We sell period-style furniture to hotels, guest houses and private buyers. They want a small tilt-top tripod table for serving wine and tea beside an armchair, one that can stand against the wall afterwards.

1. The top takes a round tray of 420 mm lying flat, and spills should stay on it.
2. It stands 530 to 660 mm high and, when open, fits inside a circle of 680 mm.
3. With the top upright it takes up at most 480 mm from the wall, and the top stays up unaided.
4. The top turns right round, so that a cup can be passed, with at most 10 N at the edge. The user can also fix it against turning.
5. One finger releases the top for tipping, with at most 15 N. Lowered again, it latches by itself.
6. It weighs at most 5 kg, and top and stand part without tools for carrying upstairs.
7. It carries 200 N in the middle. A full decanter, 25 N, set 50 mm inside the edge must not tip it, wherever that is.
8. Guests lean on tables: 150 N, up to 230 mm from the centre. Nothing may break. Tell us where such a lean tips the table.
9. It lives in heated rooms at 35 to 65% humidity. The top must not split or work loose.
10. It should look eighteenth-century and match our dark red-brown polished range. With the top down, a standing person sees no metal.
11. We expect to sell 300 a year. Works cost is at most 240 euros each, with at most 1,000 euros of special tooling.
12. We are a small furniture works with saws, planers, presses, steam bending, lathes, CNC routers and a finishing room. Local firms cast, weld, cut, machine and plate metal, mould plastics, and cut glass and stone. Fittings come from trade catalogues.

The designer's answer:

**What a decanter and a leaning hand ask for**

Two loads shape the stand. I allow 42 N for the table's weight. A 25 N decanter 250 mm from the axis then needs the line between two neighbouring feet to lie at least 25 × 250 / 67 = 93 mm out.

The lean is harsher. With 150 N at 230 mm, directly over one leg, that foot carries (150 × 357 + 42 × 127) / 381 = 155 N. The column sees 150 × 230 = 34.5 N·m.

I put the toes 278 mm from the axis, which brings the line between two feet out to 145 mm. Toes at 174 mm would satisfy the decanter, but the lean would then fall outside the foot. Toes much beyond 300 mm would stick out past the top and eat into the depth allowed at the wall.

**Turning and tipping on one post**

The top must turn, tip and lift off. A bought metal turntable only turns; a hinge and a release would still have to be added, against a tight works cost. A single wooden plate on a post is cheaper, but it rocks. With 0.3 mm of play over 13 mm of bearing, the rim moves 0.3 / 13 × 300 = 7 mm.

So I use a birdcage: two plates 45 mm apart on four turned spindles. The post runs through the lower plate and into a socket in the upper one. The outer ends of these bearings are 68 mm apart, so the same play moves the rim by 1.3 mm. The column's shoulder carries the weight.

The post is 21.7 mm thick. With the cage free to turn, a lean bends it with 150 × (230 − 32) = 30 N·m at the shoulder, or 30 MPa. Higher up, the slot for the wedge takes away 45% of the section's strength in its own direction. The moment there has fallen to about 0.6 of that, which leaves 33 MPa at worst. Mahogany breaks at about 80.

**Holding the cage down**

A plain cross pin would keep the cage on the post but would not stop it turning. A wedge holds the cage and also brakes it. It passes through the post and presses a loose collar onto the lower plate, which is squeezed against the shoulder. Drawn back 6 mm, its 6 degree taper gives 0.6 mm of freedom and the cage turns. Drawn right out, it lets the head lift off.

Under the lean, the wedge may have to hold 150 × 198 / 32 = 930 N. On a back 6 mm wide across the post that is 7 MPa, about what mahogany bears across the grain. The wedge is therefore beech, which bears about 10, stained to match.

As a brake the wedge is weak. With friction of 0.3, a 60 N push on it clamps with 60 / 0.7 = 86 N, which holds the top against only about 5 N at the rim, half of what you allow for turning it. So a loose beech peg, 6 mm thick, locks the lower plate to the collar, which the wedge keeps from turning on the post. The peg stands 31 mm from the axis. A 20 N push at the rim loads it with 20 × 300 / 31 = 194 N, which is 7 MPa of shear in the peg and 4 MPa on its 8 mm deep hole. The wedge then presses on the sides of the collar's groove with 5 MPa at most.

The plate has six holes for the peg, 60 degrees apart, so that the top can be fixed parallel to any two feet. A seventh, beside the collar, keeps the peg while the top turns.

**Where the hinge goes**

The top turns on two pins, 9 mm below its underside and 53 mm from the axis. At 90 degrees its underside meets the edge of the lower plate, 62 mm from the axis. Its centre of mass is then about 14 mm past the pins, so it stays up. The upper plate's hinge edge is rounded to 10 mm; left square, its corner would be 12.7 mm from the pins and would jam against the top.

I work the pins on the plate itself, which saves metal pivots and their fitting. A lean on the hinge side loads each with about 200 N, and 200 × 8.75 N·mm on an 11.7 mm pin gives 11 MPa. The spindles stand 100 by 82 mm apart. At 100 both ways, their holes would cut the grain that runs into the pins.

The same lean pulls on the catch with 150 × 177 / 113 = 235 N. The catch is a bought brass one with a 7 mm stroke, held by six screws. Its bolt has a sloping back that draws the top down.

**A top that may swell**

The top is an edge-glued mahogany panel with eight lobes, 600 mm across and 18 mm thick. A 3 mm dish inside a raised rim keeps spills in and leaves 15 mm, enough for screws 12 mm deep. At 25 mm thick, the extra 7 mm over 0.25 m² would add nearly 1 kg and break the mass limit.

Two battens run across the grain. I allow 0.7% of swelling, which is 1.5 mm at the farthest screw. Slots there allow 2.5 mm each way. Two screws near each pin sit in round holes and fix the top's position.

**Three legs in a slim column**

Dowels would leave the legs to the glue alone. Each leg instead has a sliding dovetail, 20 mm wide in a 12 mm deep socket, whose flanks take the pull at the bottom of the root. About 17 mm of column is left between neighbouring sockets. The column rests on the tails' round upper ends.

A three-armed steel spider, 2.5 mm thick, ties the legs together in case the glue fails. It is sunk into the foot, out of sight from above. The ankle, about 23 by 22 mm, sees 155 × 85 N·mm, or about 10 MPa.

**Making 300 a year**

- **Turned:** column, spindles and peg. The column's foot is finished first and held while the rest is turned; the router then cuts flats, sockets and slot.
- **Routed:** top, battens, plates, collar, wedge and legs. Notches and recesses keep a cutter's radius. The legs' grain follows their slope, and their shape can be cut from both sides.
- **Steel:** the spider is laser cut, countersunk and zinc plated. A press die would use up the tooling money for 300 pieces.
- **Bought:** catch, keeper and wood screws.

The wood is stained and varnished, with bearings and glue faces masked.

**Putting it together**

1. Glue the legs and slide them into the column from below, then screw on the spider.
2. Glue the spindles between the plates and screw on the keeper.
3. Slip the battens over the pins, lay on the top and screw it down; then fit the catch.
4. Slide the collar into the cage. It is 76 mm across and the gap between spindles is 82.
5. Lower the head over the post and push in the wedge, then drop the peg through the collar into the lower plate.

**Check against the brief**

1. Tray: met; the flat floor takes about 478 mm. Spills: met on a level floor; the 3 mm dish holds over 0.5 litre.
2. Height and circle: met, 598 mm and 600 mm.
3. Upright: met, 423 mm deep with two feet at the wall and the top turned parallel to it; with the stand turned a quarter round, the feet would need 485 mm. It stays up by its own weight.
4. Turning: met by calculation, under 1 N at the rim when empty and, with the decanter near the edge, about 0.3 × (67 × 32 + 2 × 25 × 250 / 68 × 10.85) / 300 = 4 N. The peg must be drawn and the wedge eased first. Fixing: met by calculation, against 20 N at the rim, but only at the peg's six places. The peg is to be tried before release.
5. Release: met by calculation, 5 to 7 N. Self-latching is to be tested: I estimate that it needs 11 N and that the top's weight gives 13.5 N, a thin margin. If it fails, the catch needs a softer spring.
6. Mass: met, 4.3 kg. Parting without tools: met.
7. 200 N in the middle: to be tested; each foot carries 242 / 3 = 81 N, about half of what the lean puts on one. Decanter: met; it would take 42 × 145 / 105 = 58 N to tip the table.
8. Lean: strength to be tested, once the pull on the legs' dovetails has been worked out. Over a leg, and up to about 20 degrees to either side of it, the table stands. Between two legs it tips at about 70 N, because the three feet are this close.
9. Humidity: to be tested; the slots have room to spare.
10. No metal in sight: met; catch, keeper and spider are hidden from above. The stain's match with your range is to be tested. Birdcage, vase-shaped column and dished top are eighteenth-century forms; the whole look is for you to judge from a sample.
11. Cost: not costed; before release, labour and parts must be priced against 240 euros, jigs and cutters against 1,000. The pins worked on the plate, the laser-cut spider, the bought catch and one batten pattern for both sides serve it.

Other weak spots: the dish limits the screws to three diameters of depth, so there are more of them. The spindles' tenons are glued, not wedged. The peg is loose and can be lost, so a spare must go with each table. Peg, groove and slot have 0.3 mm of play each, so the rim of a fixed top can still be pushed about 9 mm either way; if that is too much for you, the wedge must fit the post's slot more closely. A toe shows about 27 mm beyond the top where a notch lies above it. Seen from floor level, up to 2 mm of the spider's edge shows in the hollow under each leg.

design.py (build123d, millimetres) builds the pieces and their assembly, and ends with product, the parts list, where each made piece names the folder of its shop programs.

FILE: design.py
"""Tilt-top tripod table in mahogany, with a birdcage that lets the lobed top swivel and tip upright."""
from math import cos, radians, sin

from build123d import *


# Top: four edge-glued boards, grain along x, drawn as one panel
lobes, lobe_r, lobe_orbit = 8, 100, 200
notch_r = 3.5  # the creases between the lobes keep a cutter's radius
top_t, under_r, edge_r = 18, 12, 4
rim_w, dish_depth, cove_r, lip_r = 10, 3, 1.5, 1  # shallow dish inside a raised rim

# Battens, across the top's grain
batten_l, batten_w, batten_h, batten_gap = 420, 20, 24, 126
batten_step, batten_nose, batten_edge = 3, 30, 2
fixed_ys, slotted_ys = (-80, -26), (-165, 70, 165)  # two screws straddle the pivot, the others slide in slots as the top swells
screw_slot, screw_float, seat_d, seat_depth = 5, 4, 11, 6  # flat seats for their heads
batten_x = (batten_gap + batten_w) / 2

# Birdcage
plate_w, plate_t, plate_edge = 124, 16, 1
mouth_r, pin_root, post_root, post_mouth = 1, 1, 1.5, 2  # the holes' mouths clear the rounded roots of pins and post
spindle_h, spindle_pitch = 45, (100, 82)  # the pitch along y keeps the tenon holes out of the pins' grain
tenon_hole, tenon_depth, tenon_l, glue_gap = 10, 13, 12, 0.1  # glued tenons
bore_d, play, socket_depth = 22, 0.3, 12  # the post runs in the lower plate and in a socket above
post_lead, collar_lead = 2, 3  # chamfers by which the post finds the loose collar
pivot_hole, pivot_drop, pin_l, ear_w, ear_gap = 12, 9, 16, 20, 0.25  # pins and their shoulders
hinge_r = 10  # rounder than the top's swing about the pins, so that the top clears this edge
pivot_y = pivot_drop - plate_w / 2
collar_h, groove_depth = 20, 3
wedge_t, wedge_h, wedge_taper = 6, 20, 6  # its back is round to bear in a routed slot
wedge_head, wedge_tip, wedge_end_r, wedge_top = 40, 30, 4, 22  # one straight taper, steep enough for a thumb to free it, runs out into a level head
wedge_eased, wedge_out = 6, 58  # drawn back so far, it frees the swivel, then the whole cage
wedge_turn = 125  # from x to the thick end
slot_w, slot_draw = wedge_t + play, 5  # the slot runs on below the groove so that the wedge clamps
peg_d, peg_l, peg_depth, peg_orbit, peg_out = 6, 24, 8, 31, 25  # a loose peg locks the lower plate to the collar
peg_park = 52  # a spare hole beside the collar keeps the peg while the top turns
peg_holes = [(0, peg_park), *((peg_orbit * cos(radians(a)), peg_orbit * sin(radians(a))) for a in range(-90, 270, 60))]

# Column and legs
base_z, root_h, column_h, base_r, flat_r = 134, 78, 369, 32, 27.5
leg_turns, leg_t = (-90, 30, 150), 32
tail_w, tail_depth, tail_flank, tail_h = 20, 12, 14, 72  # sliding dovetail
tail_gap, tail_relief = 0.1, 0.5  # room for glue; the tail stops short of the socket's floor so that the shoulders seat
pad_h, heel_x, heel_w, ball_x, toe_x = 10, 198, 25.5, 254, 278
spider_t, spider_w, spider_screw_r, spider_hole, spider_corner = 2.5, 13, 45, 5, 6  # its arms bridge the dovetails
recess_d, housing_w, housing_depth = 40, 14, 6  # the spider is let into the column's foot and the legs
spider_holes = [(0, 0), *((spider_screw_r * cos(radians(a)), spider_screw_r * sin(radians(a))) for a in leg_turns)]

catch_w, catch_l, catch_t, catch_corner, case_w, case_h, case_gap = 56, 60, 3, 4, 16, 13, 2
bolt_w, bolt_t, bolt_l, bolt_drop, bolt_bite, bolt_play, stroke = 10, 6, 40, 8, 4, 0.1, 7
bolt_bevel, draw_l, draw_h = 5, 6, 0.6  # the sloping back of the bolt's nose draws the top down
pull_y, pull_d, pull_h, stem_d = 88, 12, 5, 5
spring_d, spring_wire, spring_l, spring_free = 5, 0.5, 24, 29
keeper_w, keeper_h, keeper_t, keeper_pitch, keeper_slot = 42, 15, 2, 28, (12, 6.5)
keeper_gap, mortise_r, mortise = 0.3, 2.5, (14, 8, 6)
keeper_drop = bolt_drop - bolt_t / 2 + draw_h * (1 - bolt_bite / draw_l)  # the slot's upper edge bears on the bolt with the top down
catch_y, spring_y = plate_w / 2 + case_gap + catch_l / 2, plate_w / 2 - bolt_bite + bolt_l
catch_holes = [(x, catch_y + y) for x in (-19, 19) for y in (-22, 0, 22)]

# Wood screws (diameter, length) and their pilots (diameter, depth)
batten_screw, spider_screw, catch_screw, keeper_screw = (4, 30), (4, 25), (4, 15), (3, 16)
top_pilot, spider_pilot, keeper_pilot = (2.8, 12), (3, 23), (2.1, 17)
washer_d, washer_t, head_h, screw_pitch, clearance = 10, 1, 3, 1.8, 0.5  # the batten screws have washer heads, the others are countersunk

# Heights above the floor
spider_z = base_z + housing_depth - spider_t
lower_z = base_z + column_h
collar_z = lower_z + plate_t
upper_z = collar_z + spindle_h
top_z = upper_z + plate_t
wedge_z = collar_z + collar_h - groove_depth
post_r, post_end = (bore_d - play) / 2, upper_z + socket_depth - 1 - base_z
slot_top, slot_l = wedge_z + wedge_h - base_z, wedge_h + slot_draw

# Outlines: (x, y) is reached by a line, (x, y, r) by an arc that turns left if r is positive
column_line = [(0, 0), (base_r, 0), (base_r, root_h), (31, root_h + 1), (31, 87, 8.5), (30.5, 87.5), (26.5, 96, 11), (26.5, 98.5),  # base
               (23, 106, -8), (23, 107.5), (25, 108), (25, 115, 3.6), (24, 116), (21.5, 128, 9), (21, 130), (22, 143, -8),  # ring, cushion and neck
               (25, 144), (29, 147, 7), (29, 148.5), (29, 156, 3.9), (29, 158), (23.5, 166, -9), (23.5, 172), (25.5, 172), (25.5, 173.5), (25, 180.5, 3.6), (25, 183),  # two rings
               (22.5, 183.5), (22.5, 236, -350), (29.5, 267, -109), (31.5, 288, 39), (25.5, 301, 29),  # vase
               (25.5, 302.5), (26.5, 310.5, 4.2), (26.5, 313), (20, 323, -14), (21, 347, -45), (23, 347.5), (23, 349.5), (28, 360, 12), (30, 360.5), (base_r, 364, 4.5),  # ring, neck and capital
               (base_r, column_h), (post_r + post_root, column_h), (post_r, column_h + post_root, -post_root), (post_r, post_end - post_lead), (post_r - post_lead, post_end), (0, post_end), (0, 0)]
tenon_r = (tenon_hole - glue_gap) / 2
spindle_line = [(0, -tenon_l), (tenon_r, -tenon_l), (tenon_r, 0), (9, 0), (9, 4.5), (6.5, 9, 6), (6.5, 10), (4.5, 11), (4.5, 12), (8.5, 18.5, 7), (8.5, 20), (7.5, 21), (5.5, 37.5, -45), (7, 37.5),
                (7, 38.5), (9, 42, 4.5), (9, spindle_h), (tenon_r, spindle_h), (tenon_r, spindle_h + tenon_l - 0.5), (tenon_r - 0.5, spindle_h + tenon_l), (0, spindle_h + tenon_l), (0, -tenon_l)]
collar_line = [(bore_d / 2 + collar_lead, 0), (38, 0), (38, 2.5), (36, 3.5, 3), (31.5, 9.5, -7), (27, 16.5, 8), (25.5, 16.5), (25.5, collar_h - mouth_r), (25.5 - mouth_r, collar_h, mouth_r),
               (bore_d / 2, collar_h), (bore_d / 2, collar_lead), (bore_d / 2 + collar_lead, 0)]
leg_underside = [(flat_r, base_z), (32, base_z), (52, 134, -12), (59, 124, 40), (80, 134, -24), (98, 125, -21), (152, 46), (heel_x, pad_h, 96)]

# Sections of a leg from root to toe: a point under it, a point on its crest, its width, the rise of its round back
leg_rows = [((flat_r, 120), (flat_r, 222), 32, 1.5), ((42, 119), (42, 205), 32, 2), ((55, 118), (57, 197), 32, 4), ((68, 118), (76, 193.5), 31.8, 9), ((79, 118), (97, 189), 31.5, 13),
            ((88, 116), (116, 178.5), 31, 15), ((94, 112), (131, 164), 30.5, 16), ((100, 105), (144, 142), 29.5, 16), ((110, 92), (153, 115), 28, 15), ((123, 73), (161, 89), 26.5, 14),
            ((138, 50), (169, 66), 24.5, 13), ((155, 29), (179, 48), 23, 12), ((176, 12), (192, 39), 22.5, 12), ((201, 4), (209, 37.5), 24, 14), ((221, 2), (228, 42), 27.5, 18),
            ((235, 2), (246, 44), 29.5, 21), ((242, 1), (262, 37.5), 30, 22), ((246, -1), (273, 23), 30, 23), ((248, -4), (277, 5), 29.5, 24)]

LOW = (Align.CENTER, Align.CENTER, Align.MIN)
HIGH = (Align.CENTER, Align.CENTER, Align.MAX)


def outlined(points):
    with BuildSketch() as shape:
        with BuildLine():
            for a, b in zip(points, points[1:]):
                RadiusArc(a[:2], b[:2], -b[2]) if len(b) > 2 else Line(a[:2], b)
        make_face()
    return shape.sketch


def turned(points):
    with BuildPart() as piece:
        with BuildSketch(Plane.XZ):
            add(outlined(points))
        revolve(axis=Axis.Z)
    return piece.part


def lobed(inset=0):
    with BuildSketch() as shape:
        Circle(lobe_orbit)
        with PolarLocations(lobe_orbit, lobes, 180 / lobes), Locations(Rot(Z=180)):
            Circle(lobe_r - inset)
        fillet(shape.vertices(), notch_r + inset)
    return shape.sketch


def dovetail(gap=0):
    """The tail stands on the leg's shoulder; its round upper end seats in the socket."""
    with BuildPart() as tail:
        with BuildSketch(Plane.YZ.offset(flat_r - tail_depth)):
            SlotOverall(2 * tail_h, tail_w - gap, rotation=90)
        extrude(amount=tail_depth, taper=tail_flank)
        split(bisect_by=Plane.XY)
    return tail.part


def sloped(width, height):
    """A round-backed bar whose back rises through the origin at the wedge's taper."""
    with BuildPart() as bar:
        with BuildSketch(Plane.YZ.rotated((0, -wedge_taper, 0))), Locations((0, -height / 2)):
            SlotOverall(height, width, rotation=90)
        extrude(amount=plate_w / 2, both=True)
    return bar.part


def make_top():
    with BuildPart() as top:
        extrude(lobed(), amount=top_t)
        fillet(top.edges().group_by(Axis.Z)[0], under_r)
        fillet(top.edges().group_by(Axis.Z)[-1], edge_r)
        extrude(Pos(Z=top_t) * lobed(rim_w), amount=-dish_depth, mode=Mode.SUBTRACT)
        fillet(top.faces().filter_by(Plane.XY).sort_by(Axis.Z)[1].edges(), cove_r)
        fillet(top.faces().sort_by(Axis.Z)[-1].inner_wires()[0].edges(), lip_r)
        with Locations(*catch_holes, *[(x, y) for x in (-batten_x, batten_x) for y in fixed_ys + slotted_ys]):
            Cylinder(top_pilot[0] / 2, top_pilot[1], align=LOW, mode=Mode.SUBTRACT)
    return top.part


def batten_side():
    end, drop = batten_l / 2, batten_h - batten_step
    r = (batten_nose**2 + drop**2) / (2 * drop)
    return outlined([(-end, 0), (-end, -batten_step), (batten_nose - end, -batten_h, r), (end - batten_nose, -batten_h), (end, -batten_step, r), (end, 0), (-end, 0)])


def mouths(*faces):
    return [edge for face in faces for wire in face.inner_wires() for edge in wire.edges()]


def make_batten():
    with BuildPart() as batten:
        with BuildSketch(Plane.YZ):
            add(batten_side())
        extrude(amount=batten_w / 2, both=True)
        fillet([e for side in batten.faces().filter_by(Axis.X) for e in side.edges().sort_by(Axis.Z)[:-1]], batten_edge)
        with Locations(Plane.YZ.offset(batten_w / 2)), Locations((pivot_y, -pivot_drop)):
            Hole(pivot_hole / 2)
        fillet(mouths(*batten.faces().filter_by(Axis.X)), mouth_r)
        for width, depth in ((seat_d, seat_depth), (screw_slot, batten_h)):
            with BuildSketch(Plane.XY.offset(-batten_h)):
                with Locations([(0, y) for y in fixed_ys]):
                    Circle(width / 2)
                with Locations([(0, y) for y in slotted_ys]):
                    SlotCenterToCenter(screw_float, width, rotation=90)
            extrude(amount=depth, mode=Mode.SUBTRACT)
    return batten.part


def make_lower_plate():
    with BuildPart() as plate:
        Box(plate_w, plate_w, plate_t, align=LOW)
        fillet(plate.edges(), plate_edge)
        Hole(bore_d / 2)
        with Locations((0, 0, plate_t)), GridLocations(*spindle_pitch, 2, 2):
            Cylinder(tenon_hole / 2, tenon_depth, align=HIGH, mode=Mode.SUBTRACT)
        fillet(mouths(plate.faces().sort_by(Axis.Z)[-1]), mouth_r)
        fillet(mouths(plate.faces().sort_by(Axis.Z)[0]), post_mouth)
        with Locations((0, 0, plate_t)), Locations(*peg_holes):
            Cylinder((peg_d + play) / 2, peg_depth, align=HIGH, mode=Mode.SUBTRACT)
    return plate.part


def make_upper_plate():
    with BuildPart() as plate:
        Box(plate_w, plate_w, plate_t, align=LOW)
        with Locations((0, (ear_w - plate_w) / 2)):
            Box(batten_gap - 2 * ear_gap, ear_w, plate_t, align=LOW)
        fillet(plate.edges().filter_by(Axis.X).group_by(Axis.Y)[0].sort_by(Axis.Z)[-1], hinge_r)
        with Locations((0, pivot_y, plate_t - pivot_drop)):
            Cylinder((pivot_hole - play) / 2, batten_gap + 2 * pin_l, rotation=(0, 90, 0))
        sides = plate.faces().filter_by(Axis.X).sort_by(Axis.X)
        fillet(mouths(*sides), pin_root)
        fillet(sides[0].edges() + sides[-1].edges(), plate_edge)
        Cylinder(bore_d / 2, socket_depth, align=LOW, mode=Mode.SUBTRACT)
        with GridLocations(*spindle_pitch, 2, 2):
            Cylinder(tenon_hole / 2, tenon_depth, align=LOW, mode=Mode.SUBTRACT)
        fillet(mouths(plate.faces().sort_by(Axis.Z)[0]), mouth_r)
        with Locations((0, plate_w / 2)):
            Box(keeper_w + 2 * keeper_gap, 2 * keeper_t, plate_t, align=LOW, mode=Mode.SUBTRACT)
        with BuildSketch(Plane.XZ.offset(-plate_w / 2)):
            with Locations((0, plate_t - bolt_drop)):
                RectangleRounded(*mortise[:2], mortise_r)
        extrude(amount=mortise[2], mode=Mode.SUBTRACT)
        with Locations(Plane.XZ.offset(-plate_w / 2)), Locations([(s * keeper_pitch / 2, plate_t / 2) for s in (-1, 1)]):
            Cylinder(keeper_pilot[0] / 2, keeper_pilot[1], align=LOW, mode=Mode.SUBTRACT)
    return plate.part


def make_spindle():
    return turned(spindle_line)


def make_collar():
    with BuildPart() as collar:
        add(turned(collar_line))
        with Locations((0, 0, collar_h)):
            Box(plate_w, slot_w, groove_depth, align=HIGH, mode=Mode.SUBTRACT)
        with Locations(Rot(Z=-wedge_turn) * Pos(0, -peg_orbit)):  # the peg faces the hinge side, where it comes out between the spindles
            Cylinder((peg_d + play) / 2, collar_h, align=LOW, mode=Mode.SUBTRACT)
    return collar.part


def make_wedge():
    with BuildPart() as wedge:
        with Locations((0, 0, wedge_h)):
            add(sloped(wedge_t, 2 * wedge_h))
        with BuildSketch(), Locations(((wedge_head - wedge_tip) / 2, 0)):
            SlotOverall(wedge_tip + wedge_head, 2 * wedge_end_r)
        extrude(amount=wedge_top, mode=Mode.INTERSECT)
    return wedge.part


def make_peg():
    return turned([(0, 0), (peg_d / 2 - 1, 0), (peg_d / 2, 1), (peg_d / 2, peg_l - 1), (peg_d / 2 - 1, peg_l, 1), (0, peg_l), (0, 0)])


def make_column():
    with BuildPart() as column:
        add(turned(column_line))
        with PolarLocations(0, len(leg_turns), leg_turns[0]):
            with Locations((flat_r, 0)):
                Box(base_r, 2 * base_r, root_h, align=(Align.MIN, Align.CENTER, Align.MIN), mode=Mode.SUBTRACT)
            add(dovetail(), mode=Mode.SUBTRACT)
        with Locations(Pos(Z=slot_top) * Rot(Z=wedge_turn)):
            add(sloped(slot_w, slot_l), mode=Mode.SUBTRACT)
        Cylinder(recess_d / 2, housing_depth, align=LOW, mode=Mode.SUBTRACT)
        Cylinder(spider_pilot[0] / 2, housing_depth + spider_pilot[1], align=LOW, mode=Mode.SUBTRACT)
    return column.part


def make_leg():
    # The edges under the shin are drawn sharp and eased in sanding
    with BuildPart() as leg:
        for under, crest, width, rise in leg_rows:
            up = Vector(crest[0] - under[0], 0, crest[1] - under[1])
            half, h = width / 2, up.length
            with BuildSketch(Plane((under[0], 0, under[1]), x_dir=(0, 1, 0), z_dir=(up.Z, 0, -up.X))):
                with BuildLine():
                    Polyline((-half, h - rise), (-half, 0), (half, 0), (half, h - rise))
                    Bezier((half, h - rise), (half, h + rise / 3), (-half, h + rise / 3), (-half, h - rise))
                make_face()
        loft()
        with BuildSketch(Plane.XZ):
            add(outlined([*leg_underside, (2 * toe_x, pad_h), (2 * toe_x, base_z + root_h), (flat_r, base_z + root_h), (flat_r, base_z)]))
        extrude(amount=leg_t, both=True, mode=Mode.INTERSECT)
        with BuildSketch():  # pad
            with BuildLine():
                Line((heel_x, 0), (heel_x, heel_w / 2))
                Spline((heel_x, heel_w / 2), (ball_x, leg_t / 2), tangents=((1, 0.07), (1, 0)))
                EllipticalCenterArc((ball_x, 0), toe_x - ball_x, leg_t / 2, start_angle=0, arc_size=90)
                mirror(about=Plane.XZ)
            make_face()
        extrude(amount=pad_h)
        with Locations((0, 0, base_z)):
            add(dovetail(tail_gap))
        split(bisect_by=Plane.YZ.offset(flat_r - tail_depth + tail_relief))
        with BuildSketch(Plane.XY.offset(base_z + housing_depth)):  # housing for the spider
            SlotCenterToCenter(2 * spider_screw_r, housing_w)
            Rectangle(2 * flat_r, leg_t)
        extrude(amount=-2 * housing_depth, mode=Mode.SUBTRACT)
        with Locations((spider_screw_r, 0, base_z + housing_depth)):
            Cylinder(spider_pilot[0] / 2, spider_pilot[1], align=LOW, mode=Mode.SUBTRACT)
    return leg.part


def spider_shape():
    with BuildSketch() as shape:
        with PolarLocations(spider_screw_r / 2, len(leg_turns), leg_turns[0]):
            SlotCenterToCenter(spider_screw_r, spider_w)
        fillet(shape.vertices().sort_by_distance((0, 0))[:len(leg_turns)], spider_corner)
    return shape.sketch


def make_spider():
    with BuildPart() as spider:
        extrude(spider_shape(), amount=spider_t)
        with Locations([Pos(x, y) * Rot(X=180) for x, y in spider_holes]):
            CounterSinkHole(spider_hole / 2, spider_screw[0], counter_sink_angle=90)
    return spider.part


def make_catch_case():
    nose = plate_w / 2 + case_gap
    with BuildPart() as case:
        with BuildSketch(), Locations((0, catch_y)):
            RectangleRounded(catch_w, catch_l, catch_corner)
        extrude(amount=-catch_t)
        with Locations((0, catch_y)):
            Box(case_w, catch_l, case_h, align=HIGH)
        with Locations((0, nose, -bolt_drop)):
            Box(bolt_w + bolt_play, spring_y + spring_l - nose, bolt_t + bolt_play, align=(Align.CENTER, Align.MIN, Align.CENTER), mode=Mode.SUBTRACT)
        with BuildSketch(Plane((0, pull_y + stroke / 2, -case_h))):
            SlotOverall(stroke + stem_d, stem_d + bolt_play, rotation=90)
        extrude(amount=case_h - bolt_drop, mode=Mode.SUBTRACT)
        with Locations([Pos(x, y, -catch_t) * Rot(X=180) for x, y in catch_holes]):
            CounterSinkHole((catch_screw[0] + clearance) / 2, catch_screw[0], counter_sink_angle=90)
    return case.part


def make_catch_bolt():
    with BuildPart() as bolt:
        with BuildSketch(Plane.YZ), Locations((plate_w / 2 - bolt_bite, bolt_t / 2 - bolt_drop)):
            Polygon((0, -draw_h), (0, bolt_bevel - bolt_t), (bolt_bevel, -bolt_t), (bolt_l, -bolt_t), (bolt_l, 0), (draw_l, 0), align=None)
        extrude(amount=bolt_w / 2, both=True)
        with Locations((0, pull_y, -bolt_drop)):
            Cylinder(stem_d / 2, case_h - bolt_drop + 0.5, align=HIGH)
        with Locations((0, pull_y, -case_h - 0.5)):
            Cylinder(pull_d / 2, pull_h, align=HIGH)
        fillet(bolt.edges().group_by(Axis.Z)[0], 2)
    return bolt.part


def make_catch_spring():
    with BuildPart() as spring:
        Cylinder(spring_d / 2, spring_l, align=LOW)
        Hole(spring_d / 2 - spring_wire)
    return spring.part


def make_keeper():
    with BuildPart() as keeper:
        with BuildSketch():
            Rectangle(keeper_w, keeper_h)
            with Locations((0, keeper_drop - plate_t / 2)):
                Rectangle(*keeper_slot, align=(Align.CENTER, Align.MIN), mode=Mode.SUBTRACT)
        extrude(amount=-keeper_t)
        with GridLocations(keeper_pitch, 0, 2, 1):
            CounterSinkHole((keeper_screw[0] + clearance) / 2, keeper_screw[0], counter_sink_angle=90)
    return keeper.part


def shank(d, length):
    return [(0, -length), (0.15, -length), (d / 2, 1.2 * d - length)]


def make_screw(d, length):
    return turned([(0, 0), *shank(d, length), (d / 2, -d / 2), (d, 0), (0, 0)])


def make_washer_screw(d, length):
    return turned([(0, head_h), *shank(d, length), (d / 2, 0), (washer_d / 2, 0), (washer_d / 2, washer_t), (d, washer_t), (d / 2, head_h, d / 2), (0, head_h)])


if __name__ == "__main__":
    leg, spindle, batten = make_leg(), make_spindle(), make_batten()
    upward, keeper_at, under_top = Rot(X=180), Pos(0, plate_w / 2, upper_z + plate_t / 2) * Rot(X=-90), Pos(Z=top_z)
    assembly = Compound(children=[
        Pos(Z=base_z) * make_column(),  # Column-1
        *[Rot(Z=a) * leg for a in leg_turns],  # Leg
        Pos(Z=spider_z) * make_spider(),  # Spider-1
        *[Pos(x, y, spider_z) * upward * make_screw(*spider_screw) for x, y in spider_holes],  # Spider screw
        Pos(Z=lower_z) * make_lower_plate(),  # Lower plate-1
        *[Pos(Z=collar_z) * at * spindle for at in GridLocations(*spindle_pitch, 2, 2)],  # Spindle
        Pos(Z=upper_z) * make_upper_plate(),  # Upper plate-1
        Pos(Z=collar_z) * Rot(Z=wedge_turn) * make_collar(),  # Collar-1
        Pos(Z=wedge_z) * Rot(Z=wedge_turn) * make_wedge(),  # Wedge-1
        Pos(0, -peg_orbit, collar_z - peg_depth) * make_peg(),  # Peg-1
        keeper_at * make_keeper(),  # Keeper-1
        *[keeper_at * at * make_screw(*keeper_screw) for at in GridLocations(keeper_pitch, 0, 2, 1)],  # Keeper screw
        under_top * make_top(),  # Top-1
        *[under_top * Pos(x, 0) * batten for x in (-batten_x, batten_x)],  # Batten
        *[under_top * Pos(x, y, seat_depth - batten_h) * upward * make_washer_screw(*batten_screw) for x in (-batten_x, batten_x) for y in fixed_ys + slotted_ys],  # Batten screw
        under_top * make_catch_case(),  # Catch case-1
        under_top * make_catch_bolt(),  # Catch bolt-1
        under_top * Pos(0, spring_y, -bolt_drop) * Rot(X=-90) * make_catch_spring(),  # Catch spring-1
        *[under_top * Pos(x, y, -catch_t) * upward * make_screw(*catch_screw) for x, y in catch_holes],  # Catch screw
    ])

    def copies(name, count):
        return [f"{name}-{n + 1}" for n in range(count)]

    def way(turn, length=1, z=0):
        return [length * cos(radians(turn)), length * sin(radians(turn)), z]

    wooden = ("Top", "Batten", "Upper plate", "Lower plate", "Spindle", "Collar", "Column", "Leg")
    catch = f"brass table catch, {stroke} mm throw, with compression spring {spring_wire} x {spring_d}, free length {spring_free}, 12 coils"
    legs, spindles, down, up = copies("Leg", 3), copies("Spindle", 4), [0, 0, -1], [0, 0, 1]

    spider_screws, batten_screws, catch_screws = copies("Spider screw", 4), copies("Batten screw", 10), copies("Catch screw", 6)
    product = {
        "name": "Tilt-top tripod table with birdcage",
        "yearly": 300,
        "pieces": {
            **{name: {"folder": name.lower().replace(" ", "_"), "material": "mahogany", "finish": "#4a1c10 stained mahogany"} for name in wooden},
            "Wedge": {"folder": "wedge", "material": "beech", "finish": "#4a1c10 stained beech"},  # harder than mahogany across the grain
            "Peg": {"folder": "peg", "material": "beech", "finish": "#4a1c10 stained beech"},
            "Spider": {"folder": "spider", "material": "mild steel S235", "finish": "zinc steel"},
            "Catch case": {"bought": catch, "material": "brass", "finish": "brass"},
            "Catch bolt": {"bought": catch, "material": "brass", "finish": "brass"},
            "Catch spring": {"bought": catch, "material": "spring steel", "finish": "steel", "flexible": True},
            "Keeper": {"bought": "brass keeper plate for table catch", "material": "brass", "finish": "brass"},
            "Batten screw": {"bought": "washer-head wood screw %g x %g" % batten_screw, "material": "steel", "finish": "zinc steel",
                             "threads": [{"male": True, "d": batten_screw[0], "pitch": -screw_pitch, "from": [0, 0, 0], "to": [0, 0, -batten_screw[1]]}]},
            "Spider screw": {"bought": "WOOD %gx%g" % spider_screw},
            "Catch screw": {"bought": "WOOD %gx%g" % catch_screw, "finish": "brass"},
            "Keeper screw": {"bought": "WOOD %gx%g" % keeper_screw, "finish": "brass"},
        },
        "bodies": {
            "stand": ["Column-1", *legs, "Spider-1", *spider_screws],
            "collar": ["Collar-1"],
            "wedge": ["Wedge-1"],
            "peg": ["Peg-1"],
            "cage": ["Lower plate-1", *spindles, "Upper plate-1", "Keeper-1", *copies("Keeper screw", 2)],
            "top": ["Top-1", *copies("Batten", 2), *batten_screws, "Catch case-1", "Catch spring-1", *catch_screws],
            "bolt": ["Catch bolt-1"],
        },
        "joins": [*[[n, "Column-1", "glue"] for n in legs], *[[n, plate, "glue"] for n in spindles for plate in ("Lower plate-1", "Upper plate-1")]],

        "joints": [
            # At the end of its slide the wedge is clear of post and collar; it is then dipped under the batten and taken away
            {"name": "wedge", "type": "slide", "on": "stand", "moves": "wedge", "at": [0, 0, wedge_z], "axis": way(wedge_turn), "range": [0, wedge_out], "comes_out": True, "holds_by": ["Wedge-1", "Column-1"]},
            {"name": "lift", "type": "slide", "on": "stand", "moves": "collar", "at": [0, 0, lower_z], "axis": up, "range": [0, 80], "comes_out": True, "after": {"wedge": wedge_out}, "holds_by": "hand"},
            # It is the wedge that presses the collar onto the lower plate, and the plate onto the shoulder
            {"name": "swivel", "type": "hinge", "on": "collar", "moves": "cage", "at": [0, 0, lower_z], "axis": up, "after": {"wedge": wedge_eased, "peg": peg_out}, "holds_by": ["Peg-1", "Lower plate-1"]},
            # Lifted clear of the collar, the peg is taken out between the spindles and put in its spare hole
            {"name": "peg", "type": "slide", "on": "collar", "moves": "peg", "at": [0, -peg_orbit, collar_z], "axis": up, "range": [0, peg_out], "comes_out": True, "holds_by": "hand"},
            # The bolt holds the top level, its own weight holds it upright; on closing the bevel pushes the bolt back unaided
            {"name": "tilt", "type": "hinge", "on": "cage", "moves": "top", "at": [0, pivot_y, top_z - pivot_drop], "axis": [1, 0, 0], "range": [0, 90], "after": {"catch": stroke}, "holds_by": ["Catch bolt-1", "Keeper-1"]},
            {"name": "catch", "type": "slide", "on": "top", "moves": "bolt", "at": [0, pull_y, top_z - bolt_drop], "axis": [0, 1, 0], "range": [0, stroke]},
        ],
        "stops": [
            {"joint": "lift", "at": 0, "between": ["Lower plate-1", "Column-1"]},
            {"joint": "peg", "at": 0, "between": ["Peg-1", "Lower plate-1"]},
            {"joint": "tilt", "at": 0, "between": ["Top-1", "Upper plate-1"]},
            {"joint": "tilt", "at": 90, "between": ["Top-1", "Lower plate-1"]},
            {"joint": "catch", "at": 0, "between": ["Catch bolt-1", "Catch case-1"]},
            {"joint": "catch", "at": stroke, "between": ["Catch bolt-1", "Catch case-1"]},
        ],
        "springs": [{"copy": "Catch spring-1", "from": ["bolt", [0, spring_y, top_z - bolt_drop]], "to": ["top", [0, spring_y + spring_l, top_z - bolt_drop]]}],
        "order": [
            {"put": ["Column-1"]},
            {"put": legs, "from": down, "travel": 90},
            {"put": ["Spider-1"], "from": down, "travel": 20},
            {"put": spider_screws, "from": down, "travel": 50},
            {"group": "head", "steps": [
                {"put": ["Lower plate-1"]},
                {"put": spindles, "from": up, "travel": 20},
                {"put": ["Upper plate-1"], "from": up, "travel": 20},
                {"put": ["Keeper-1"], "from": [0, 1, 0], "travel": 10},
                {"put": copies("Keeper screw", 2), "from": [0, 1, 0], "travel": 20},
                {"put": ["Batten-1"], "from": [-1, 0, 0], "travel": 30},
                {"put": ["Batten-2"], "from": [1, 0, 0], "travel": 30},
                {"put": ["Top-1"], "from": up, "travel": 20},
                {"put": batten_screws, "from": down, "travel": 40},
                {"put": ["Catch case-1", "Catch bolt-1", "Catch spring-1"], "path": [[0, 10, 0], [0, 0, -90]]},
                {"put": catch_screws, "from": down, "travel": 20},
                {"put": ["Collar-1"], "from": [0, -1, 0], "travel": 110},
            ]},
            {"put": ["@head"], "from": up, "travel": 90},
            {"put": ["Wedge-1"], "path": [way(wedge_turn, 63), [0, 0, -3], way(wedge_turn, 90)]},
            {"put": ["Peg-1"], "path": [[0, 0, peg_out], [0, -100, 0]]},
        ],
        "show": [
            {"move": {"peg": peg_out}, "seconds": 0.4},
            {"move": {"wedge": wedge_eased}, "seconds": 0.5}, {"move": {"swivel": 180}, "seconds": 1.8}, {"move": {"wedge": 0}, "seconds": 0.4},
            {"move": {"peg": 0}, "seconds": 0.4},
            {"move": {"catch": stroke}, "seconds": 0.4}, {"move": {"tilt": 90}, "seconds": 1.7}, {"move": {"tilt": 0}, "seconds": 1.3}, {"move": {"catch": 0}, "seconds": 0.3},
        ],
        "carries": [{"on": ["Top-1"], "newtons": 200}],
        "spec": {"size": [570, 570, top_z + top_t], "grams": 4300, "loads": [
            {"on": "Top-1", "newtons": 25, "way": down, "at": [-75, 235, top_z + top_t - dish_depth]},  # a full decanter near the rim, between two legs
            {"on": "Top-1", "newtons": 150, "way": down, "at": [0, -230, top_z + top_t - dish_depth]},  # a hand leaning on the hinge side, over a leg
            {"joint": "tilt", "newtons": 100},
        ]},
    }
